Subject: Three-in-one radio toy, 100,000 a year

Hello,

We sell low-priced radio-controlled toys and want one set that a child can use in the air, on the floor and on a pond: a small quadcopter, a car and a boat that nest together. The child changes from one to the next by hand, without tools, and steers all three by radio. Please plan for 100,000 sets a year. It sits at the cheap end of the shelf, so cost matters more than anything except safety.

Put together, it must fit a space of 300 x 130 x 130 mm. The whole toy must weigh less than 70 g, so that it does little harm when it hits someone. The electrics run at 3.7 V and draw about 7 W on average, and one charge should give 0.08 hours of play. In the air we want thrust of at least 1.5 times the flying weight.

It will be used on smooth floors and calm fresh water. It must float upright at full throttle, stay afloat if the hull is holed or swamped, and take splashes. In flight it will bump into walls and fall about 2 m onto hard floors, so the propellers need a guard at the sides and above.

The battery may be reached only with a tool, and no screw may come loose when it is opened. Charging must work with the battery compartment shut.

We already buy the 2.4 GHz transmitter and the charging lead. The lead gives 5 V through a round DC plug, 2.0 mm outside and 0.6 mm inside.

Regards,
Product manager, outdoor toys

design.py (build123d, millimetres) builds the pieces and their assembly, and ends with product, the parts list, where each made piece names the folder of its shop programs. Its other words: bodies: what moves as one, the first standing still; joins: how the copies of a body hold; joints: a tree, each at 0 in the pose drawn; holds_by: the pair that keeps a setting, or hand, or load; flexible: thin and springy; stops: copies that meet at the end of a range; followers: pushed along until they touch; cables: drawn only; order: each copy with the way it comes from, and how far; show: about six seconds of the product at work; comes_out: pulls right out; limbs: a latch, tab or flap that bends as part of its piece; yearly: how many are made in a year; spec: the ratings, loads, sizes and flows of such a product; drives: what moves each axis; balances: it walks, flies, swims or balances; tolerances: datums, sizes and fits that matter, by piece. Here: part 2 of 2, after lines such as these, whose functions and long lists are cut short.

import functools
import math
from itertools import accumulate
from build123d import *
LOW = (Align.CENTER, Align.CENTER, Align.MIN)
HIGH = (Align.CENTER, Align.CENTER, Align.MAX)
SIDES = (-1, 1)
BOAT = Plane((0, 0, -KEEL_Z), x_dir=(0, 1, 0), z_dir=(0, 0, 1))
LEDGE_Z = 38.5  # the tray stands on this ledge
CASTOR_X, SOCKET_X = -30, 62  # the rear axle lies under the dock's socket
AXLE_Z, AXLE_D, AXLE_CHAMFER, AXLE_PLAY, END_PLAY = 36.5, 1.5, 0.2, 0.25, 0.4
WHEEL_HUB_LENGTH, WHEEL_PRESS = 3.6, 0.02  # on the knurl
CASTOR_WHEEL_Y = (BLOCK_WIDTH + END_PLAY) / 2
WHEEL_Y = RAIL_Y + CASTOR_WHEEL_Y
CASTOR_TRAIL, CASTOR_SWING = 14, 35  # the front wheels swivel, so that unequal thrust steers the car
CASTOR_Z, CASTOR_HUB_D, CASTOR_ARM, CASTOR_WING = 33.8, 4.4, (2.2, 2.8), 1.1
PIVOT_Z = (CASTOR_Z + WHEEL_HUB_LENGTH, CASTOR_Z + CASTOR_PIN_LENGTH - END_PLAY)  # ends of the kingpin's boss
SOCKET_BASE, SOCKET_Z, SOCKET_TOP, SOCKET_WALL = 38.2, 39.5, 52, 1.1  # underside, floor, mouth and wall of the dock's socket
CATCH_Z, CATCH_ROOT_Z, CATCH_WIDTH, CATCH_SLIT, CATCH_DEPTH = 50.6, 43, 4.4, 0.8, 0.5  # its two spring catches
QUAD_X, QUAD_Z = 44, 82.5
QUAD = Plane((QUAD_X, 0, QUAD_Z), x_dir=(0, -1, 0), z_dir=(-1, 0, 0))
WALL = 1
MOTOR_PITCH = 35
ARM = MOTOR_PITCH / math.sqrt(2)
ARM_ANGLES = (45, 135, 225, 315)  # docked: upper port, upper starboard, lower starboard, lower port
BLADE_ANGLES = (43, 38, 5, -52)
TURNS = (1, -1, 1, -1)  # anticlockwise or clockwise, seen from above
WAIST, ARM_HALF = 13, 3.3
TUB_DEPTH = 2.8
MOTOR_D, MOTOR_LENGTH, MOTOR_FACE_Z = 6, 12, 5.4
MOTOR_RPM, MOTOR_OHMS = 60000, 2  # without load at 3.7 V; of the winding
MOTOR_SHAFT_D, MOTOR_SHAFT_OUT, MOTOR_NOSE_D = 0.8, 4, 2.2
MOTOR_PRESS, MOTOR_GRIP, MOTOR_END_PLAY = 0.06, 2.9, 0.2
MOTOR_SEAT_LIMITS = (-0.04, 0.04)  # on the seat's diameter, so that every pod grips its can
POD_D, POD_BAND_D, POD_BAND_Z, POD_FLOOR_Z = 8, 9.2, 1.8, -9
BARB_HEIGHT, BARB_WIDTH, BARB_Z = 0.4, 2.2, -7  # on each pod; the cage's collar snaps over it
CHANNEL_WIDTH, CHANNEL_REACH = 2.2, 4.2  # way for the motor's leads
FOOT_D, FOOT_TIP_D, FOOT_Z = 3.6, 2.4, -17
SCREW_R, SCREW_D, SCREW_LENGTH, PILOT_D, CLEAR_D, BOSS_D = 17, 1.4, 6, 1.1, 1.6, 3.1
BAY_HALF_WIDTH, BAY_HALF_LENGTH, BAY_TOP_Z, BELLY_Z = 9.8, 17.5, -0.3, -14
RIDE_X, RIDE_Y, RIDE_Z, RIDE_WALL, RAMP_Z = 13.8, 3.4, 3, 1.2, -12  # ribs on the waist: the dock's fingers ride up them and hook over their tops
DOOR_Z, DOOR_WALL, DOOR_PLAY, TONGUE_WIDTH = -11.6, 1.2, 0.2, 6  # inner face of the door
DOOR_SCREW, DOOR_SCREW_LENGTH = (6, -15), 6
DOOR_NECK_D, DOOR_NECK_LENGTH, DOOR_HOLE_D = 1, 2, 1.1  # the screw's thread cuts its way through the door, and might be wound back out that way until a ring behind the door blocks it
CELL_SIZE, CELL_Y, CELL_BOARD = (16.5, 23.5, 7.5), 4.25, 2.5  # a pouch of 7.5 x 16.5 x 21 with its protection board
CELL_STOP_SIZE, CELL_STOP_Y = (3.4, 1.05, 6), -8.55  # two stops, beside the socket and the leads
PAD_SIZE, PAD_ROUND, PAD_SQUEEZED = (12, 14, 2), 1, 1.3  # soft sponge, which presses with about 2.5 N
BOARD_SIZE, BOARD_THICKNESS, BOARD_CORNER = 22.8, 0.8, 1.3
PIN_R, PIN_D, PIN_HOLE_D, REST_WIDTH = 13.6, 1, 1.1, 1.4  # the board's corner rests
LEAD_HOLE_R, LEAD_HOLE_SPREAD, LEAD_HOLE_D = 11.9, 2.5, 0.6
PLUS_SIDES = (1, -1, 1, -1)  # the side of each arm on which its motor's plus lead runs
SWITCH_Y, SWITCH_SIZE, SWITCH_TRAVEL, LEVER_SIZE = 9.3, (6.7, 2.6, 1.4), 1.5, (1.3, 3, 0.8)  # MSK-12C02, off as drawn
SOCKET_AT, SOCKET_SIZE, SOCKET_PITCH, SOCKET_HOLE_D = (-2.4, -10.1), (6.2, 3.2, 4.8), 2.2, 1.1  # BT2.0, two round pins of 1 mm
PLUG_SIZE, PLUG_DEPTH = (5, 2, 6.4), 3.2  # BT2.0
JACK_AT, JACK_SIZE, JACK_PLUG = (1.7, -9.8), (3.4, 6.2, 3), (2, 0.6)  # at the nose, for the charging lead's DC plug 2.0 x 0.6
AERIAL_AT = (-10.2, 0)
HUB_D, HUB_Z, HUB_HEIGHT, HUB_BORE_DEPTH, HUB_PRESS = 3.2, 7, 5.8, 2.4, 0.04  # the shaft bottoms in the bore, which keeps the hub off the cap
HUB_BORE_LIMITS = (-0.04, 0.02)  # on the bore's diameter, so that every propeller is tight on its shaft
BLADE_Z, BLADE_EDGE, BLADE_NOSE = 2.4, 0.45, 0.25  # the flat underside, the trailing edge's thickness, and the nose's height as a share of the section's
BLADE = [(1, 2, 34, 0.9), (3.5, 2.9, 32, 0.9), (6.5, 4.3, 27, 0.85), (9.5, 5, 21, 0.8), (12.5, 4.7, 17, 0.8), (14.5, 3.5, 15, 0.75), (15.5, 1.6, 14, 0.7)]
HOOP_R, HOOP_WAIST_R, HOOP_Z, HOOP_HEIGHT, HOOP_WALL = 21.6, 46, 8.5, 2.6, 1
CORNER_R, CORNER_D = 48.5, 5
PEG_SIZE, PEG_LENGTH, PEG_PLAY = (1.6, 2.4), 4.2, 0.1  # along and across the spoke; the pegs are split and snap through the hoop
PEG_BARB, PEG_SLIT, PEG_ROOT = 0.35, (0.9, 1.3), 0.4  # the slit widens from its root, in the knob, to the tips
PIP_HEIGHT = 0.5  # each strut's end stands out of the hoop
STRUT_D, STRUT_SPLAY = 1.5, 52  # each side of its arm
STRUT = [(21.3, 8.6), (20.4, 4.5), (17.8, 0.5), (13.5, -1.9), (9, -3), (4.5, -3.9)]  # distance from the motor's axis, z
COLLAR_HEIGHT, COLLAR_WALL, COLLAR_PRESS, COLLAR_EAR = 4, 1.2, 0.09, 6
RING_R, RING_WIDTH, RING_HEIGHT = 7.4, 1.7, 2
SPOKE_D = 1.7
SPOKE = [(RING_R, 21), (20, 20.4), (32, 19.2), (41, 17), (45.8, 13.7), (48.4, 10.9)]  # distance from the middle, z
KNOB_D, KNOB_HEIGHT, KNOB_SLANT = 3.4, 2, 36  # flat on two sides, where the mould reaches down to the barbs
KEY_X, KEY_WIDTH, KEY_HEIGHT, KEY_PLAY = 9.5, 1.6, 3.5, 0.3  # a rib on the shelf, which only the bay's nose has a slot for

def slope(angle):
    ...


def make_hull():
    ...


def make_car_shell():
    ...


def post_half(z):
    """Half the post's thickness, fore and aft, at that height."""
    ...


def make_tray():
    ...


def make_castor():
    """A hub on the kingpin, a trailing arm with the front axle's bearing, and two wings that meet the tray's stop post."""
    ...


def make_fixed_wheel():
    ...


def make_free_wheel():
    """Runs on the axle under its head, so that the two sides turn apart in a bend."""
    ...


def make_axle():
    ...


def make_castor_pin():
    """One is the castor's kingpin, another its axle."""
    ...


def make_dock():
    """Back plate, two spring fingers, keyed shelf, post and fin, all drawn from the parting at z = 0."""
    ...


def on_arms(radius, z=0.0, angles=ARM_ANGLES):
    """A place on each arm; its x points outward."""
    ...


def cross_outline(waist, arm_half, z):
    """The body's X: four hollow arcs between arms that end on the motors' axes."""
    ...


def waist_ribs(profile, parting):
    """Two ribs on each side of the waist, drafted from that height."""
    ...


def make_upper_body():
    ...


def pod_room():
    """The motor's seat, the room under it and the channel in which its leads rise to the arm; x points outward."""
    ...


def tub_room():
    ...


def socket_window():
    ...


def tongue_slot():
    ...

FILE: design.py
@functools.cache
def make_lower_body():
    tub, seat, window, slot = tub_room(), pod_room(), socket_window(), tongue_slot()
    bottom, flank = POD_FLOOR_Z - WALL, BAY_HALF_WIDTH - WALL / 2
    ramps = waist_ribs([(flank, RAMP_Z), (RIDE_X, -TUB_DEPTH), (RIDE_X, 0), (flank, 0)], -TUB_DEPTH)
    with BuildPart() as pod:
        with BuildSketch(Plane.XZ) as profile:
            Polygon((0, 0), (0, FOOT_Z), (FOOT_TIP_D / 2, FOOT_Z), (FOOT_D / 2, bottom), (POD_D / 2 - 0.7, bottom), (POD_D / 2 - 0.1, bottom + 0.9),
                    (POD_D / 2, -TUB_DEPTH), (POD_BAND_D / 2, -TUB_DEPTH), (POD_BAND_D / 2 - 0.05, 0), align=None)
            fillet(profile.vertices().group_by(Axis.Y)[0].sort_by(Axis.X)[-1], 0.9)
        revolve(axis=Axis.Z)
        with BuildSketch(Plane.XY.offset(-TUB_DEPTH)):
            with Locations((-2, 0)):
                Rectangle(CHANNEL_REACH + WALL + 0.15 - 2, CHANNEL_WIDTH + 2 * WALL + 0.3, align=(Align.MAX, Align.CENTER))
        extrude(amount=bottom + TUB_DEPTH + 0.05, taper=0.6)
    with BuildPart() as barbs:
        root = (MOTOR_PITCH + POD_D) / 2
        with BuildSketch(Plane.XZ.offset(MOTOR_PITCH / 2)):
            Polygon((root - 0.5, BARB_Z), (root - 0.5, BARB_Z - 1.8), (root + BARB_HEIGHT, BARB_Z - 0.3), (root + BARB_HEIGHT, BARB_Z), align=None)
        extrude(amount=BARB_WIDTH / 2, both=True)
        mirror(about=Plane.XZ)
        mirror(about=Plane.YZ)
    with BuildPart() as bay:
        with BuildSketch(Plane.XY.offset(-TUB_DEPTH), mode=Mode.PRIVATE) as plan:
            RectangleRounded(2 * BAY_HALF_WIDTH, 2 * BAY_HALF_LENGTH, 1.2)
        extrude(plan.sketch, BAY_TOP_Z + TUB_DEPTH)
        with BuildSketch(Plane.YZ):
            with Locations((0, BAY_TOP_Z)):
                RectangleRounded(2 * BAY_HALF_LENGTH, 10, BAY_TOP_Z + TUB_DEPTH, align=(Align.CENTER, Align.MAX))
        extrude(amount=BAY_HALF_WIDTH + 1, both=True, mode=Mode.INTERSECT)
        extrude(plan.sketch, BELLY_Z + TUB_DEPTH, taper=0.6)
        with BuildSketch(Plane.XY.offset(-TUB_DEPTH)):
            Rectangle(2 * (BAY_HALF_WIDTH - WALL - 0.2), 2 * (BAY_HALF_LENGTH - WALL - 0.2))
        extrude(amount=BELLY_Z + TUB_DEPTH, taper=-0.6, mode=Mode.SUBTRACT)
        with Locations((0, -BAY_HALF_LENGTH, DOOR_Z)):  # the door slides out over the nose wall
            Box(2 * (BAY_HALF_WIDTH - WALL - 0.1), 4, 4, align=HIGH, mode=Mode.SUBTRACT)
        with Locations((0, -BAY_HALF_LENGTH, KEY_PLAY - KEY_X)):  # takes the dock's key, and drains the bay
            Box(KEY_WIDTH + 2 * KEY_PLAY, 4, 4, align=HIGH, mode=Mode.SUBTRACT)
        with BuildSketch(Plane((0, CELL_STOP_Y, -TUB_DEPTH))):
            with GridLocations(2 * flank - CELL_STOP_SIZE[0], 0, 2, 1):
                Rectangle(*CELL_STOP_SIZE[:2])
        extrude(amount=-CELL_STOP_SIZE[2], taper=0.6)
        with Locations((*DOOR_SCREW, -TUB_DEPTH)):
            Cone(BOSS_D / 2, BOSS_D / 2 + 0.1, -TUB_DEPTH - DOOR_Z, align=HIGH)
        with Locations((*DOOR_SCREW, DOOR_Z)):
            Cylinder(PILOT_D / 2, DOOR_SCREW_LENGTH - DOOR_WALL + 0.8, align=LOW, mode=Mode.SUBTRACT)
        add(slot, mode=Mode.SUBTRACT)
    with BuildPart() as body:
        add(Solid.make_loft([cross_outline(WAIST + lean, ARM_HALF + lean, z) for lean, z in ((0.05, -TUB_DEPTH), (0, 0))]))
        add([bay.part, ramps])
        with Locations(*on_arms(ARM)):
            add(pod.part)
        add(barbs.part)
        add([tub, window], mode=Mode.SUBTRACT)
        with Locations(*on_arms(ARM)):
            add(seat, mode=Mode.SUBTRACT)
        with Locations(*on_arms(SCREW_R)):
            Cone(CLEAR_D / 2 + WALL + 0.05, CLEAR_D / 2 + WALL, TUB_DEPTH, align=HIGH)
        with Locations(*on_arms(PIN_R - 0.9)):
            Box(SCREW_R - PIN_R, REST_WIDTH, TUB_DEPTH, align=(Align.MIN, Align.CENTER, Align.MAX))
        with Locations(*on_arms(PIN_R, 0, ARM_ANGLES[::2])):
            Cone(PIN_D / 2, PIN_D / 2 - 0.05, BOARD_THICKNESS - 0.1, align=LOW)
        with Locations(*on_arms(SCREW_R)):
            Cylinder(CLEAR_D / 2, TUB_DEPTH, align=HIGH, mode=Mode.SUBTRACT)
    return body.part


def make_battery_door():
    # Its tongue hooks into the tail wall of the bay, and one screw, still without its retaining ring, shuts it; it stays shut for charging
    half, end = BAY_HALF_WIDTH - WALL - 0.1 - DOOR_PLAY, BAY_HALF_LENGTH - WALL - 0.1 - DOOR_PLAY
    with BuildPart() as door:
        with BuildSketch(Plane.XY.offset(DOOR_Z)):
            with Locations((0, end)):
                RectangleRounded(2 * half, end + BAY_HALF_LENGTH - 0.1, 0.6, align=(Align.CENTER, Align.MAX))
                RectangleRounded(TONGUE_WIDTH, 2 * (BAY_HALF_LENGTH - 0.1 - end), 0.4)
            with Locations(DOOR_SCREW):
                Circle(DOOR_HOLE_D / 2, mode=Mode.SUBTRACT)
            with Locations((0, -BAY_HALF_LENGTH)):
                RectangleRounded(KEY_WIDTH + 2 * KEY_PLAY, 2 * (KEY_HEIGHT + KEY_PLAY), 0.3, mode=Mode.SUBTRACT)
        extrude(amount=-DOOR_WALL)
        with Locations((0, -BAY_HALF_LENGTH + 8, DOOR_Z - DOOR_WALL)):  # thumb grip
            with GridLocations(0, 2, 1, 3):
                Box(6, DOOR_WALL, 0.4, align=HIGH)
    return door.part


def make_cell_pad():
    with BuildPart() as pad:
        with BuildSketch():
            RectangleRounded(*PAD_SIZE[:2], PAD_ROUND)
        extrude(amount=PAD_SIZE[2])
    return pad.part


def lead_holes():
    """Where each motor's two leads are soldered into the board: plus, then minus."""
    return [[tuple((place * Pos(0, side * LEAD_HOLE_SPREAD)).position)[:2] for side in (plus, -plus)] for place, plus in zip(on_arms(LEAD_HOLE_R), PLUS_SIDES)]


def socket_holes():
    """The pins of the cell's socket: plus, then minus."""
    return [(SOCKET_AT[0] - side * SOCKET_PITCH / 2, SOCKET_AT[1]) for side in SIDES]


def board_outline():
    half, cut = BOARD_SIZE / 2, BOARD_SIZE / 2 - BOARD_CORNER
    return [(half, cut), (cut, half), (-cut, half), (-half, cut), (-half, -cut), (-cut, -half), (cut, -half), (half, -cut)]


def make_control_board():
    with BuildPart() as board:
        with BuildSketch():
            Polygon(*board_outline(), align=None)
            with Locations(*on_arms(PIN_R, 0, ARM_ANGLES[::2])):
                Circle(PIN_HOLE_D / 2, mode=Mode.SUBTRACT)
            with Locations(AERIAL_AT, *(p for pair in lead_holes() for p in pair)):
                Circle(LEAD_HOLE_D / 2, mode=Mode.SUBTRACT)
            with Locations(*socket_holes()):
                Circle(SOCKET_HOLE_D / 2, mode=Mode.SUBTRACT)
        extrude(amount=BOARD_THICKNESS)
    return board.part


def blade_plane(radius, pitch):
    """A blade's section at that radius: x runs along the chord to the leading edge."""
    return Plane((radius, 0, BLADE_Z), x_dir=(0, math.cos(math.radians(pitch)), math.sin(math.radians(pitch))), z_dir=(1, 0, 0))


@functools.cache
def make_propeller_a():
    """Pulls toward +z when it turns anticlockwise, seen from there."""
    with BuildPart() as blade:
        for radius, chord, pitch, thickness in BLADE:
            half, nose, arch = chord / 2, BLADE_NOSE * thickness, 1.25 * thickness
            with BuildSketch(blade_plane(radius, pitch)):  # a cambered section with a flat underside
                with BuildLine():
                    Bezier((-half, BLADE_EDGE), (-half / 3, arch), (half, arch), (half, nose))
                    Bezier((half, nose), (half, 0), (half - 2 * nose, 0))
                    Polyline((half - 2 * nose, 0), (-half, 0), (-half, BLADE_EDGE))
                make_face()
        loft()
    bore = (MOTOR_SHAFT_D - HUB_PRESS) / 2
    with BuildPart() as propeller:
        with BuildSketch(Plane.XZ) as profile:
            Polygon((0, HUB_BORE_DEPTH), (bore, HUB_BORE_DEPTH), (bore, 0.2), (bore + 0.2, 0), (HUB_D / 2 - 0.2, 0), (HUB_D / 2, BLADE_Z - 1.2), (HUB_D / 2, BLADE_Z + 1.2), (HUB_D / 2 - 0.25, HUB_HEIGHT), (0, HUB_HEIGHT), align=None)
            fillet(profile.vertices().group_by(Axis.Y)[-1].sort_by(Axis.X)[-1], 1.2)
        revolve(axis=Axis.Z)
        with PolarLocations(0, 2):
            add(blade.part)
    return propeller.part


def make_propeller_b():
    hand = make_propeller_a()
    with BuildPart() as propeller:
        add(hand)
        mirror(about=Plane.XZ, mode=Mode.REPLACE)
    return propeller.part


def rod(path, diameter):
    """A round rod along a curve in the plane XZ."""
    with BuildPart() as bent:
        with BuildLine(Plane.XZ) as line:
            Spline(*path)
        with BuildSketch(Plane(line.line @ 0, x_dir=(0, 1, 0), z_dir=line.line % 0)):
            Circle(diameter / 2)
        sweep()
    return bent.part


def hoop_outline(radius):
    """Four lobes about the motors, with hollow blends between them."""
    half, blend = MOTOR_PITCH / 2, HOOP_WAIST_R + HOOP_R - radius
    centre = Vector(0, half + math.sqrt((HOOP_R + HOOP_WAIST_R) ** 2 - half ** 2))
    touch = Vector(half, half) + (centre - Vector(half, half)).normalized() * radius
    lobe = Edge.make_three_point_arc((touch.Y, touch.X), (half + radius / math.sqrt(2),) * 2, touch)
    waist = Edge.make_three_point_arc(touch, (0, centre.Y - blend), (-touch.X, touch.Y))
    return Wire([edge.rotate(Axis.Z, 90 * k) for k in range(4) for edge in (lobe, waist)])


@functools.cache
def make_cage_hoop():
    band = Face(hoop_outline(HOOP_R + HOOP_WALL / 2), [hoop_outline(HOOP_R - HOOP_WALL / 2)]).moved(Pos(0, 0, HOOP_Z))
    strut, bore, gap = rod(STRUT, STRUT_D), (POD_D - COLLAR_PRESS) / 2, CHANNEL_WIDTH + 2 * WALL + 0.5
    parting = STRUT[-1][1]
    with BuildPart() as pip:
        Cylinder(STRUT_D / 2 + 0.1, HOOP_HEIGHT / 2 + PIP_HEIGHT + 0.4, align=LOW)
        fillet(pip.edges(), 0.4)
    with BuildPart() as collar:
        with BuildSketch(Plane.XY.offset(parting), mode=Mode.PRIVATE) as band_plan:
            Circle(bore + COLLAR_WALL)
        with BuildSketch(Plane.XY.offset(parting), mode=Mode.PRIVATE) as ears:
            Rectangle(COLLAR_EAR, gap + 2 * COLLAR_WALL, align=(Align.MAX, Align.CENTER))
        with BuildSketch(Plane.XY.offset(parting), mode=Mode.PRIVATE) as mouth:
            Rectangle(COLLAR_EAR + 1, gap, align=(Align.MAX, Align.CENTER))
        for end in (-TUB_DEPTH, -TUB_DEPTH - COLLAR_HEIGHT):
            extrude(band_plan.sketch, end - parting, taper=0.6)
            extrude(ears.sketch, end - parting, taper=0.6)
            extrude(mouth.sketch, end - parting, taper=-0.6, mode=Mode.SUBTRACT)
        with Locations(*(Rot(0, 0, side * STRUT_SPLAY) for side in SIDES)):
            add(strut)
            with Locations((HOOP_R - 0.3, 0, HOOP_Z - 0.4)):
                add(pip.part)
        with Locations((0, 0, -TUB_DEPTH)):
            Cylinder(bore, COLLAR_HEIGHT, align=HIGH, mode=Mode.SUBTRACT)
            Cone(bore, bore + 0.3, 0.3, align=HIGH, mode=Mode.SUBTRACT)
    with BuildPart() as hoop:
        extrude(band, HOOP_HEIGHT / 2, dir=(0, 0, 1), both=True)
        with Locations(*on_arms(ARM)):
            add(collar.part)
        with Locations(*on_arms(CORNER_R, HOOP_Z)):
            Cylinder(CORNER_D / 2, HOOP_HEIGHT)
            Box(*(size + PEG_PLAY for size in PEG_SIZE), HOOP_HEIGHT, mode=Mode.SUBTRACT)
        with BuildSketch(Plane.XY.offset(HOOP_Z + HOOP_HEIGHT / 2 - 0.4)):  # lead-in
            with Locations(*on_arms(CORNER_R)):
                Rectangle(*PEG_SIZE)
        extrude(amount=0.4, taper=-30, mode=Mode.SUBTRACT)
    return hoop.part


@functools.cache
def make_cage_dome():
    spoke, seat, hook = rod(SPOKE, SPOKE_D), HOOP_Z + HOOP_HEIGHT / 2, -HOOP_HEIGHT - PEG_PLAY
    half, (root, tip) = PEG_SIZE[1] / 2, (width / 2 for width in PEG_SLIT)
    with BuildPart() as knob:
        Cylinder(KNOB_D / 2, 2 * KNOB_HEIGHT, align=LOW)
        with BuildSketch():
            Rectangle(PEG_SIZE[0], KNOB_D)
        extrude(amount=-PEG_LENGTH, taper=0.6)
        with BuildSketch(Plane.YZ) as prongs:
            Polygon((0, PEG_ROOT), (root, PEG_ROOT), (tip, -PEG_LENGTH), (half - 0.1, -PEG_LENGTH), (half + PEG_BARB, hook - 0.3), (half + PEG_BARB, hook),
                    (half, hook), (half - (2 * KNOB_HEIGHT - hook) * slope(0.6), 2 * KNOB_HEIGHT), (0, 2 * KNOB_HEIGHT), align=None)
            mirror(about=Plane.YZ)
            fillet([v for v in prongs.vertices() if v.X and abs(v.Y - PEG_ROOT) < 0.01], 0.35)
        extrude(amount=KNOB_D, both=True, mode=Mode.INTERSECT)
        split(bisect_by=Plane((0, 0, KNOB_HEIGHT), z_dir=(slope(KNOB_SLANT), 0, 1)), keep=Keep.BOTTOM)
    with BuildPart() as dome:
        with BuildSketch(Plane.XZ):
            with Locations(SPOKE[0]):
                RectangleRounded(RING_WIDTH, RING_HEIGHT, 0.6)
        revolve(axis=Axis.Z)
        with Locations(*on_arms(0)):
            add(spoke)
        with Locations(*on_arms(CORNER_R, seat)):
            add(knob.part)
    return dome.part


# ---- Bought parts

def make_motor_can():
    """Coreless motor 6 x 12; its front face lies on z = 0."""
    with BuildPart() as can:
        Cylinder(MOTOR_D / 2, MOTOR_LENGTH, align=HIGH)
        fillet(can.edges().group_by(Axis.Z)[-1], 0.4)
        Cylinder(MOTOR_NOSE_D / 2, 0.5, align=LOW)
        with Locations((0, 0, -MOTOR_LENGTH)):
            Cylinder(MOTOR_D / 2 - 0.5, 0.4, align=LOW, mode=Mode.SUBTRACT)  # the brush cap lies inside the rolled rim
        with Locations((0, 0, 0.5)):
            Cylinder(MOTOR_SHAFT_D / 2 + 0.03, MOTOR_LENGTH - 1.5, align=HIGH, mode=Mode.SUBTRACT)
    return can.part


def make_motor_shaft():
    with BuildPart() as shaft:
        with Locations((0, 0, MOTOR_SHAFT_OUT)):
            Cylinder(MOTOR_SHAFT_D / 2, MOTOR_SHAFT_OUT + MOTOR_LENGTH - 3, align=HIGH)
        chamfer(shaft.edges().group_by(Axis.Z)[-1], 0.1)
    return shaft.part


def make_cell():
    """Pouch cell with its protection board taped to the end at -y; its top lies on z = 0."""
    width, length, thickness = CELL_SIZE
    with BuildPart() as cell:
        with Locations((0, CELL_BOARD / 2, 0)):
            Box(width, length - CELL_BOARD, thickness, align=HIGH)
        fillet(cell.edges(), 1)
        with Locations((0, 1 - length / 2 + CELL_BOARD / 2, -thickness / 2)):
            Box(width - 2, CELL_BOARD + 2, thickness - 0.8)
    return cell.part


def make_battery_socket():
    """Stands on the board's underside, z = 0."""
    with BuildPart() as socket:
        Box(*SOCKET_SIZE, align=HIGH)
        with Locations((0, 0, -SOCKET_SIZE[2])):
            Box(PLUG_SIZE[0] + 0.1, PLUG_SIZE[1] + 0.1, PLUG_DEPTH, align=LOW, mode=Mode.SUBTRACT)
            with Locations((0, -PLUG_SIZE[1] / 2, 0)):
                Box(1.1, 0.7, PLUG_DEPTH, align=LOW, mode=Mode.SUBTRACT)  # keyway
    return socket.part


def make_battery_plug():
    with BuildPart() as plug:
        Box(*PLUG_SIZE, align=HIGH)
        with Locations((0, -PLUG_SIZE[1] / 2, 0)):
            Box(1, 0.5, PLUG_SIZE[2], align=HIGH)  # key
    return plug.part


def make_charge_socket():
    """Lies on the board, z = 0, with its mouth toward -y."""
    with BuildPart() as jack:
        Box(*JACK_SIZE, align=LOW)
        with BuildSketch(Plane((0, -JACK_SIZE[1] / 2, JACK_SIZE[2] / 2), z_dir=(0, 1, 0))):
            Circle(JACK_PLUG[0] / 2 + 0.1)
            Circle(JACK_PLUG[1] / 2 - 0.05, mode=Mode.SUBTRACT)
        extrude(amount=JACK_SIZE[1] - 0.8, mode=Mode.SUBTRACT)
        with Locations(Plane((0, -JACK_SIZE[1] / 2, JACK_SIZE[2] / 2), z_dir=(0, 1, 0))):
            Cylinder(JACK_PLUG[0] / 2, 1, align=LOW, mode=Mode.SUBTRACT)  # the live pin lies back from the mouth
    return jack.part


def make_switch_case():
    with BuildPart() as case:
        Box(*SWITCH_SIZE, align=LOW)
        with Locations((0, SWITCH_SIZE[1] / 2, SWITCH_SIZE[2] / 2)):
            Box(LEVER_SIZE[0] + SWITCH_TRAVEL, 1.6, LEVER_SIZE[2] + 0.1, mode=Mode.SUBTRACT)
        with Locations((0, 0.2, SWITCH_SIZE[2] / 2)):
            Box(LEVER_SIZE[0] + SWITCH_TRAVEL + 1.6, 1, LEVER_SIZE[2] + 0.1, mode=Mode.SUBTRACT)
    return case.part


def make_switch_lever():
    with BuildPart() as lever:
        with Locations((0, 0.2, SWITCH_SIZE[2] / 2)):
            Box(LEVER_SIZE[0] + 1.6, 0.9, LEVER_SIZE[2])
            Box(LEVER_SIZE[0], LEVER_SIZE[1] + SWITCH_SIZE[1] / 2 - 0.2, LEVER_SIZE[2], align=(Align.CENTER, Align.MIN, Align.CENTER))
    return lever.part


def screw_head():
    """A pan head with a cross recess."""
    with BuildPart() as head:
        Cylinder(1.35, 1.15, align=LOW)
        fillet(head.edges().group_by(Axis.Z)[-1], 0.45)
        with Locations((0, 0, 1.15)):
            with PolarLocations(0, 2, 0, 180):
                Box(1.5, 0.35, 0.7, align=HIGH, mode=Mode.SUBTRACT)
    return head.part


def make_body_screw():
    head = screw_head()
    with BuildPart() as screw:
        add(head)
        Cylinder(SCREW_D / 2, SCREW_LENGTH - 1.1, align=HIGH)
        with Locations((0, 0, -SCREW_LENGTH)):
            Cone(0.15, SCREW_D / 2, 1.1, align=LOW)
    return screw.part


def make_door_screw():
    head = screw_head()
    with BuildPart() as screw:
        with Locations((0, 0, -DOOR_SCREW_LENGTH)):
            Cylinder(SCREW_D / 2, DOOR_SCREW_LENGTH - DOOR_NECK_LENGTH, align=LOW)
        chamfer(screw.edges().group_by(Axis.Z)[0], 0.25)
        Cylinder(DOOR_NECK_D / 2, DOOR_NECK_LENGTH, align=HIGH)
        add(head)
    return screw.part


# ---- Places

def aboard(*point):
    """A point of the hull, in the product's frame."""
    return list(BOAT.from_local_coords(point))


def aboard_way(*direction):
    return list(BOAT.from_local_coords(direction) - BOAT.origin)


def docked(*point):
    """A point of the quadcopter, in the product's frame."""
    return aboard(*QUAD.from_local_coords(point))


def way(*direction):
    return aboard_way(*(QUAD.from_local_coords(direction) - QUAD.origin))


ROTORS = ["upper port", "upper starboard", "lower starboard", "lower port"]
UP, DOWN = way(0, 0, 1), way(0, 0, -1)
WHEELS = [(CASTOR_X + CASTOR_TRAIL, CASTOR_WHEEL_Y), (SOCKET_X, WHEEL_Y)]
CELL_Z = -TUB_DEPTH - PAD_SQUEEZED
PLUG_Z = PLUG_DEPTH - SOCKET_SIZE[2]


def motor_lead(place, side):
    """From the brush cap, round under the can, up the pod's channel, past the screw's boss and down into the board."""
    rear, top, rise = MOTOR_FACE_Z - MOTOR_LENGTH, BOARD_THICKNESS, ARM - CHANNEL_REACH + 0.6
    path = [((ARM + 0.3, 0.55, rear + 0.4), (0, 0, -1)), ((ARM + 0.3, 0.55, rear), (0, 0, -1)), (((ARM + 0.3 + rise) / 2, 0.55, rear - 1.95), (-1, 0, 0)),
            ((rise, 0.55, rear), (0, 0, 1)), ((rise, 0.55, -1.4), (0, 0, 1)), ((rise - 1.7, 1.4, 0.6), (-0.9, 0.42, 0.1)), ((SCREW_R, 2.2, 1.3), (-1, 0.1, 0.35)),
            ((LEAD_HOLE_R + 1.8, LEAD_HOLE_SPREAD, top + 1.8), (-1, 0, 0)), ((LEAD_HOLE_R, LEAD_HOLE_SPREAD, top), (0, 0, -1))]
    return [["quadcopter", docked(*(place * Pos(x, side * y, z)).position), way(*(place * Pos(u, side * v, w)).position)] for (x, y, z), (u, v, w) in path]


def cell_lead(pin, start_x, swing):
    """From the cell's protection board round to the plug; swing takes one lead past the other."""
    (x, y), plug, end = pin, PLUG_Z - PLUG_SIZE[2], CELL_Y - CELL_SIZE[1] / 2
    low, run = plug - 2.9, Vector(1, swing).normalized()
    path = [((start_x, end, low + 0.6), (0, -1, -0.1)), ((x + 3 * run.X, y + 3 * run.Y, low), (-run.X, -run.Y, 0)), ((x, y, plug), (0, 0, 1))]
    return [["quadcopter", docked(*p), way(*d)] for p, d in path]


def aerial():
    """A quarter wave of wire, curled under the canopy."""
    x, y = AERIAL_AT
    path = [((x, y, BOARD_THICKNESS), (0, 0, 1)), ((x + 1, y + 1.8, 3), (0.5, 0.85, 0.2)), ((0, 6.5, 4), (1, 0, 0)), ((6.5, 0, 4), (0, -1, 0)), ((5.2, -5, 4), (-0.5, -0.85, 0))]
    return [["quadcopter", docked(*p), way(*d)] for p, d in path]


if __name__ == "__main__":
    boat = BOAT.location
    quad = boat * QUAD.location
    fixed, free, pin, can, shaft, screw = make_fixed_wheel(), make_free_wheel(), make_castor_pin(), make_motor_can(), make_motor_shaft(), make_body_screw()
    left, right = make_propeller_a(), make_propeller_b()
    motors = [quad * place for place in on_arms(ARM, MOTOR_FACE_Z)]
    hubs = [quad * Pos(place.position) * Rot(0, 0, angle) for place, angle in zip(on_arms(ARM, HUB_Z), BLADE_ANGLES)]
    assembly = Compound(children=[
        boat * make_hull(),  # Hull-1
        boat * make_tray(),  # Tray-1
        boat * make_car_shell(),  # Car shell-1
        boat * Pos(CASTOR_X, 0, 0) * make_castor(),  # Castor-1
        boat * Pos(CASTOR_X, 0, CASTOR_Z) * pin,  # Castor pin-1
        boat * Location((CASTOR_X + CASTOR_TRAIL, CASTOR_WHEEL_Y + WHEEL_HUB_LENGTH, AXLE_Z), (90, 0, 0)) * pin,  # Castor pin-2
        boat * Location((SOCKET_X, WHEEL_Y + WHEEL_HUB_LENGTH, AXLE_Z), (90, 0, 0)) * make_axle(),  # Axle-1
        *[boat * Location((x, y, AXLE_Z), (-90, 0, 0)) * fixed for x, y in WHEELS],  # Fixed wheel
        *[boat * Location((x, -y, AXLE_Z), (90, 0, 0)) * free for x, y in WHEELS],  # Free wheel
        boat * Pos(QUAD_X, 0, QUAD_Z) * make_dock(),  # Dock-1
        quad * make_lower_body(),  # Lower body-1
        quad * make_upper_body(),  # Upper body-1
        *[place * can for place in motors[::2]],  # Motor can
        *[place * shaft for place in motors[::2]],  # Motor shaft
        *[place * can for place in motors[1::2]],  # Reverse motor can
        *[place * shaft for place in motors[1::2]],  # Reverse motor shaft
        hubs[0] * left,  # Black propeller A-1
        hubs[1] * right,  # Black propeller B-1
        hubs[2] * left,  # Blue propeller A-1
        hubs[3] * right,  # Blue propeller B-1
        quad * make_cage_hoop(),  # Cage hoop-1
        quad * make_cage_dome(),  # Cage dome-1
        quad * make_control_board(),  # Control board-1
        quad * Pos(0, SWITCH_Y, BOARD_THICKNESS) * make_switch_case(),  # Switch case-1
        quad * Pos(-SWITCH_TRAVEL / 2, SWITCH_Y, BOARD_THICKNESS) * make_switch_lever(),  # Switch lever-1
        quad * Pos(*JACK_AT, BOARD_THICKNESS) * make_charge_socket(),  # Charge socket-1
        quad * Pos(*SOCKET_AT) * make_battery_socket(),  # Battery socket-1
        quad * Pos(*SOCKET_AT, PLUG_Z) * make_battery_plug(),  # Battery plug-1
        quad * Pos(0, CELL_Y + CELL_BOARD / 2, -TUB_DEPTH - PAD_SIZE[2]) * make_cell_pad(),  # Cell pad-1
        quad * Pos(0, CELL_Y, CELL_Z) * make_cell(),  # Cell-1
        quad * make_battery_door(),  # Battery door-1
        *[quad * place * Rot(180, 0, 0) * screw for place in on_arms(SCREW_R, -TUB_DEPTH)],  # Body screw
        quad * Pos(*DOOR_SCREW, DOOR_Z - DOOR_WALL) * Rot(180, 0, 0) * make_door_screw(),  # Door screw-1
    ])

BLUE, BLACK = "#35b0f0 plastic", "black plastic"
LEAD_COLOURS = {1: ("white", "black"), -1: ("red", "blue")}  # plus and minus, by the way that the motor turns
MOTOR, REVERSE_MOTOR = (f"coreless motor 6 x 12, shaft 0.8, 3.7 V, {MOTOR_RPM} rpm, {MOTOR_OHMS} ohm, {hand}, leads {' plus and '.join(LEAD_COLOURS[turn])} minus"
                        for turn, hand in ((1, "anticlockwise"), (-1, "clockwise")))
SWITCH = "slide switch SPDT MSK-12C02, 1.5 mm travel, lever 3, right angle"
PROPELLERS = ["Black propeller A-1", "Black propeller B-1", "Blue propeller A-1", "Blue propeller B-1"]
CANS, SHAFTS = ([f"{motor} {part}-{k}" for k in (1, 2) for motor in ("Motor", "Reverse motor")] for part in ("can", "shaft"))
BODY_SCREWS = [f"Body screw-{k}" for k in range(1, 5)]
ENDS, AXLES = ("front", "rear"), ("Castor pin-2", "Axle-1")


def spin(port, starboard):
    return {f"{name} rotor": turn * (port if "port" in name else starboard) for name, turn in zip(ROTORS, TURNS)}


product = {
    "name": "Three-in-one RC toy: quadcopter, car and boat",
    "yearly": 100000,
    "pieces": {
        "Hull": {"folder": "hull", "material": "foam", "finish": "#a9a9a7 foam"},
        "Tray": {"folder": "tray", "material": "PP", "finish": BLUE},
        "Car shell": {"folder": "car_shell", "material": "PVC", "finish": "white plastic", "flexible": True},
        "Axle": {"folder": "axle", "material": "stainless steel 304", "finish": "steel"},
        "Castor": {"folder": "castor", "material": "acetal (POM)", "finish": BLACK},
        "Castor pin": {"folder": "castor_pin", "material": "stainless steel 304", "finish": "steel"},
        "Fixed wheel": {"folder": "fixed_wheel", "material": "acetal (POM)", "finish": BLACK},
        "Free wheel": {"folder": "free_wheel", "material": "acetal (POM)", "finish": BLACK},
        "Dock": {"folder": "dock", "material": "ABS", "finish": BLUE},
        "Lower body": {"folder": "lower_body", "material": "ABS", "finish": BLUE},
        "Upper body": {"folder": "upper_body", "material": "ABS", "finish": BLUE},
        "Battery door": {"folder": "battery_door", "material": "ABS", "finish": BLUE},
        "Black propeller A": {"folder": "propeller_a", "material": "PP", "finish": BLACK},
        "Black propeller B": {"folder": "propeller_b", "material": "PP", "finish": BLACK},
        "Blue propeller A": {"folder": "propeller_a", "material": "PP", "finish": "#1e90ea plastic"},
        "Blue propeller B": {"folder": "propeller_b", "material": "PP", "finish": "#1e90ea plastic"},
        "Cage hoop": {"folder": "cage_hoop", "material": "PA6", "finish": BLACK},
        "Cage dome": {"folder": "cage_dome", "material": "PA6", "finish": BLACK},
        "Control board": {"folder": "control_board", "material": "FR4", "finish": "green plastic"},
        "Cell pad": {"folder": "cell_pad", "material": "foam", "finish": "black foam"},
        "Motor can": {"bought": MOTOR, "material": "steel, nickel plated", "finish": "nickel", "grams": 1.45},
        "Motor shaft": {"bought": MOTOR, "material": "stainless steel", "finish": "steel", "grams": 0.07},
        "Reverse motor can": {"bought": REVERSE_MOTOR, "material": "steel, nickel plated", "finish": "nickel", "grams": 1.45},
        "Reverse motor shaft": {"bought": REVERSE_MOTOR, "material": "stainless steel", "finish": "steel", "grams": 0.07},
        "Cell": {"bought": "lithium polymer pouch cell 7.5 x 16.5 x 21, 23.5 long with its 10 A protection board and thermistor, 3.7 V, 160 mAh, 30C, 60C in bursts, 24 AWG leads",
                 "material": "foil pouch, lithium polymer", "finish": "silver foil", "grams": 4.8},
        "Battery socket": {"bought": "two-pole board socket BT2.0, 9 A, upright, keyed", "material": "PA6", "finish": "white plastic", "grams": 0.2},
        "Battery plug": {"bought": "two-pole plug BT2.0, 9 A, keyed", "material": "PA6", "finish": "white plastic", "grams": 0.2},
        "Charge socket": {"bought": "DC socket 2.0 x 0.6, surface mount, 1 A, for a plain USB lead of 5 V", "material": "PA6", "finish": BLACK, "grams": 0.1},
        "Switch case": {"bought": SWITCH, "material": "steel", "finish": "steel", "grams": 0.08},
        "Switch lever": {"bought": SWITCH, "material": "PA6", "finish": "white plastic", "grams": 0.01},
        "Body screw": {"bought": f"TAPPING {SCREW_D}x{SCREW_LENGTH}"},
        "Door screw": {"bought": f"captive pan-head screw for plastics {SCREW_D} x {DOOR_SCREW_LENGTH}, necked to {DOOR_NECK_D} under the head", "material": "steel, nickel plated", "finish": "nickel",
                       "grams": 0.09, "threads": [{"male": True, "d": SCREW_D, "pitch": -0.45, "from": [0, 0, -DOOR_NECK_LENGTH], "to": [0, 0, -DOOR_SCREW_LENGTH]}]},
    },
    "bodies": {
        "hull": ["Hull-1"],
        "car": ["Tray-1", "Car shell-1"],
        "castor": ["Castor-1", "Castor pin-1"],
        **{f"{end} starboard wheel": [axle, f"Fixed wheel-{k}"] for k, (end, axle) in enumerate(zip(ENDS, AXLES), 1)},
        **{f"{end} port wheel": [f"Free wheel-{k}"] for k, end in enumerate(ENDS, 1)},
        "quadcopter": ["Lower body-1", "Upper body-1", "Dock-1", "Cage hoop-1", "Cage dome-1", "Control board-1", "Switch case-1", "Battery socket-1", "Battery plug-1",
                       "Charge socket-1", "Cell pad-1", "Cell-1", "Battery door-1", "Door screw-1", *CANS, *BODY_SCREWS],
        "switch lever": ["Switch lever-1"],
        **{f"{name} propeller": [shaft, propeller] for name, shaft, propeller in zip(ROTORS, SHAFTS, PROPELLERS)},
    },
    "joins": [
        ["Car shell-1", "Tray-1", "snap"],
        ["Castor-1", "Castor pin-1", "press"],
        *[[f"Fixed wheel-{k}", axle, "press"] for k, axle in enumerate(AXLES, 1)],
        *[[can, "Lower body-1", "press"] for can in CANS],
        *[[propeller, shaft, "press"] for propeller, shaft in zip(PROPELLERS, SHAFTS)],
        ["Cage hoop-1", "Lower body-1", "snap"],
        ["Cage dome-1", "Cage hoop-1", "snap"],
        ["Dock-1", "Upper body-1", "snap"],
        ["Dock-1", "Lower body-1", "snap"],
        ["Switch case-1", "Control board-1", "solder"],
        ["Battery socket-1", "Control board-1", "solder"],
        ["Charge socket-1", "Control board-1", "solder"],
        ["Battery plug-1", "Battery socket-1", "press"],  # held by its contacts, and pulled only to renew the cell
        ["Cell pad-1", "Lower body-1", "glue"],  # self-adhesive
    ],
    "joints": [
        {"name": "car out of hull", "type": "slide", "on": "hull", "moves": "car", "at": aboard(SOCKET_X, 0, LEDGE_Z), "axis": [0, 0, 1], "range": [0, 30], "comes_out": True, "holds_by": ["Tray-1", "Hull-1"]},
        {"name": "dock out of car", "type": "slide", "on": "car", "moves": "quadcopter", "at": aboard(SOCKET_X, 0, SOCKET_Z), "axis": [0, 0, 1], "range": [0, 40], "comes_out": True, "holds_by": ["Dock-1", "Tray-1"]},
        {"name": "castor", "type": "hinge", "on": "car", "moves": "castor", "at": aboard(CASTOR_X, 0, PIVOT_Z[0]), "axis": [0, 0, 1], "range": [-CASTOR_SWING, CASTOR_SWING]},
        *[{"name": f"{end} axle", "type": "hinge", "on": carrier, "moves": f"{end} starboard wheel", "at": aboard(x, 0, AXLE_Z), "axis": aboard_way(0, -1, 0)}
          for end, carrier, (x, _) in zip(ENDS, ("castor", "car"), WHEELS)],
        *[{"name": f"{end} free wheel", "type": "hinge", "on": f"{end} starboard wheel", "moves": f"{end} port wheel", "at": aboard(x, -y, AXLE_Z), "axis": aboard_way(0, -1, 0)}
          for end, (x, y) in zip(ENDS, WHEELS)],
        *[{"name": f"{name} rotor", "type": "hinge", "on": "quadcopter", "moves": f"{name} propeller", "at": docked(*place.position), "axis": UP} for name, place in zip(ROTORS, on_arms(ARM, MOTOR_FACE_Z))],
        {"name": "power switch", "type": "slide", "on": "quadcopter", "moves": "switch lever", "at": docked(0, SWITCH_Y, BOARD_THICKNESS + SWITCH_SIZE[2] / 2), "axis": way(1, 0, 0),
         "range": [0, SWITCH_TRAVEL], "holds_by": ["Switch lever-1", "Switch case-1"]},
    ],
    # The core pins of the plain press fits are ground to suit at the moulds' first trial
    "tolerances": {
        **{name.removesuffix("-1"): {"features": [{"at": [0, 0, HUB_BORE_DEPTH / 2], "d": MOTOR_SHAFT_D - HUB_PRESS, "size": list(HUB_BORE_LIMITS)}]} for name in PROPELLERS},
        "Lower body": {"features": [{"at": list(place.position), "d": MOTOR_D - MOTOR_PRESS, "size": list(MOTOR_SEAT_LIMITS)}
                                    for place in on_arms(ARM, MOTOR_FACE_Z - MOTOR_LENGTH + MOTOR_GRIP / 2)]},
    },
    "limbs": [{"name": f"{end} catch", "of": "Tray-1", "at": aboard(SOCKET_X + side * (post_half(CATCH_Z) + SOCKET_WALL / 2), 0, CATCH_ROOT_Z), "axis": aboard_way(0, side, 0), "range": [0, 5],
               "box": [[SOCKET_X + min(side, side * 6), -CATCH_WIDTH / 2 - 0.4, CATCH_ROOT_Z], [SOCKET_X + max(side, side * 6), CATCH_WIDTH / 2 + 0.4, SOCKET_TOP + 1]]} for end, side in zip(ENDS, SIDES)],
    "followers": [{"joint": f"{end} catch", "between": ["Tray-1", "Dock-1"], "toward": -1} for end in ENDS],

    "stops": [*[{"joint": "power switch", "at": at, "between": ["Switch lever-1", "Switch case-1"]} for at in (0, SWITCH_TRAVEL)],
              *[{"joint": "castor", "at": side * CASTOR_SWING, "between": ["Castor-1", "Tray-1"]} for side in SIDES]],
    # At full throttle a propeller holds its motor to 39000 rpm, 0.35 mN m and 0.7 A, and pulls 0.1 N: the four lift 1.7 times the quadcopter's weight
    "drives": [{"joint": f"{name} rotor", "by": [can, shaft], "rated": 0.00035, "peak": 0.001, "speed": MOTOR_RPM * 6, "brake": False} for name, can, shaft in zip(ROTORS, CANS, SHAFTS)],
    "balances": True,  # it floats, and its quadcopter flies
    # Supply: one 3.7 V cell (4.8 A, 9.6 A in bursts) through its 9 A plug to J5. SW1 turns on Q5, which feeds VMOT (3.7 V; 1.9 A mean, 2.8 A at full throttle, 7.4 A with all four stalled).
    # U5 makes 2.5 V, 40 mA, from VMOT, low enough to hold while the cell sags, for the controller U1, radio U2, inertial sensor U3, barometer U4 and the lamps, all on the board, which is lacquered against spray.
    # Motors 1 to 4 (1.85 A each at stall) hang by their own 32 AWG leads on J11 to J41 (plus) and J12 to J42, and are pulsed by Q1 to Q4 (5 A), each with a diode. No brakes or encoders.
    # Charging: a USB lead's 5 V come in at J7 to the charger U6, which gives 150 mA up to 4.2 V on the cell's side of the switch.
    # Stop: SW1 takes the supply from all drives; a jammed rotor (U1 reads the shunt R13), the radio's stop command, a lost signal or a reset leave the four gates pulled low.
    "cables": [
        *[{"d": 0.5, "finish": f"{colour} plastic", "through": motor_lead(place, side)}
          for place, turn, plus in zip(on_arms(0), TURNS, PLUS_SIDES) for side, colour in zip((plus, -plus), LEAD_COLOURS[turn])],
        *[{"d": 0.9, "finish": f"{colour} plastic", "through": cell_lead(pin, x, swing)} for pin, colour, x, swing in zip(socket_holes(), ("red", "black"), (4, 5.2), (0.1, -0.7))],
        {"d": 0.5, "finish": "white plastic", "through": aerial()},
    ],
    "order": [
        {"put": ["Hull-1"]},
        {"group": "castor", "steps": [
            {"put": ["Castor-1"]},
            {"put": ["Free wheel-1"], "from": aboard_way(0, -1, 0), "travel": 10},
            {"put": ["Castor pin-2"], "from": aboard_way(0, -1, 0), "travel": 20},
            {"put": ["Fixed wheel-1"], "from": aboard_way(0, 1, 0), "travel": 10}]},
        {"group": "car", "steps": [
            {"put": ["Tray-1"]},
            {"put": ["@castor"], "from": [0, 0, -1], "travel": 20},
            {"put": ["Castor pin-1"], "from": [0, 0, 1], "travel": 20},
            {"put": ["Free wheel-2"], "from": [0, 0, -1], "travel": 20},
            {"put": ["Axle-1"], "from": aboard_way(0, -1, 0), "travel": 90},
            {"put": ["Fixed wheel-2"], "path": [aboard_way(0, 4, 0), [0, 0, -20]]},
            {"put": ["Car shell-1"], "from": [0, 0, 1], "travel": 20}]},
        {"put": ["@car"], "from": [0, 0, 1], "travel": 30},
        {"group": "board", "steps": [
            {"put": ["Control board-1"]},
            {"put": ["Switch case-1", "Switch lever-1"], "from": UP, "travel": 10},
            {"put": ["Charge socket-1"], "from": UP, "travel": 10},
            {"put": ["Battery socket-1"], "from": DOWN, "travel": 10}]},
        {"group": "quadcopter", "steps": [
            {"put": ["Lower body-1"]},
            *[{"put": [can, shaft], "from": UP, "travel": 15} for can, shaft in zip(CANS, SHAFTS)],
            {"put": ["@board"], "from": UP, "travel": 20},
            {"put": ["Upper body-1"], "from": UP, "travel": 15},
            {"put": BODY_SCREWS, "from": DOWN, "travel": 20},
            {"put": ["Cell pad-1"], "from": DOWN, "travel": 20},
            {"put": ["Cell-1"], "from": DOWN, "travel": 20},
            {"put": ["Battery plug-1"], "from": DOWN, "travel": 20},
            {"put": ["Battery door-1"], "path": [way(0, -1.5, 0), way(0, 0, -12)]},
            {"put": ["Door screw-1"], "from": DOWN, "travel": 12},
            {"put": ["Cage hoop-1"], "from": DOWN, "travel": 30},
            {"put": PROPELLERS, "from": UP, "travel": 10},
            {"put": ["Cage dome-1"], "from": UP, "travel": 15},
            {"put": ["Dock-1"], "from": DOWN, "travel": 30}]},
        {"put": ["@quadcopter"], "from": [0, 0, 1], "travel": 40},
    ],
    "show": [
        {"move": {"power switch": SWITCH_TRAVEL}, "seconds": 0.4},
        {"move": spin(1080, 1080), "seconds": 1.2, "steady": True},
        {"move": spin(1440, 2160), "seconds": 1.2, "steady": True},
        {"move": {**spin(2520, 3240), "car out of hull": 30, "front axle": 360, "rear axle": 360, "castor": 30, "front free wheel": 90, "rear free wheel": 90}, "seconds": 1.3},
        {"move": {**spin(3600, 4320), "dock out of car": 40, "front axle": 720, "rear axle": 720, "castor": -30}, "seconds": 1.3},
        {"move": {**spin(4680, 5400), "car out of hull": 0, "dock out of car": 0, "castor": 0}, "seconds": 1.3},
    ],
    "spec": {"size": [114, 261, 118], "grams": 55, "volts": 3.7, "watts": 7, "run_hours": 0.08},
}
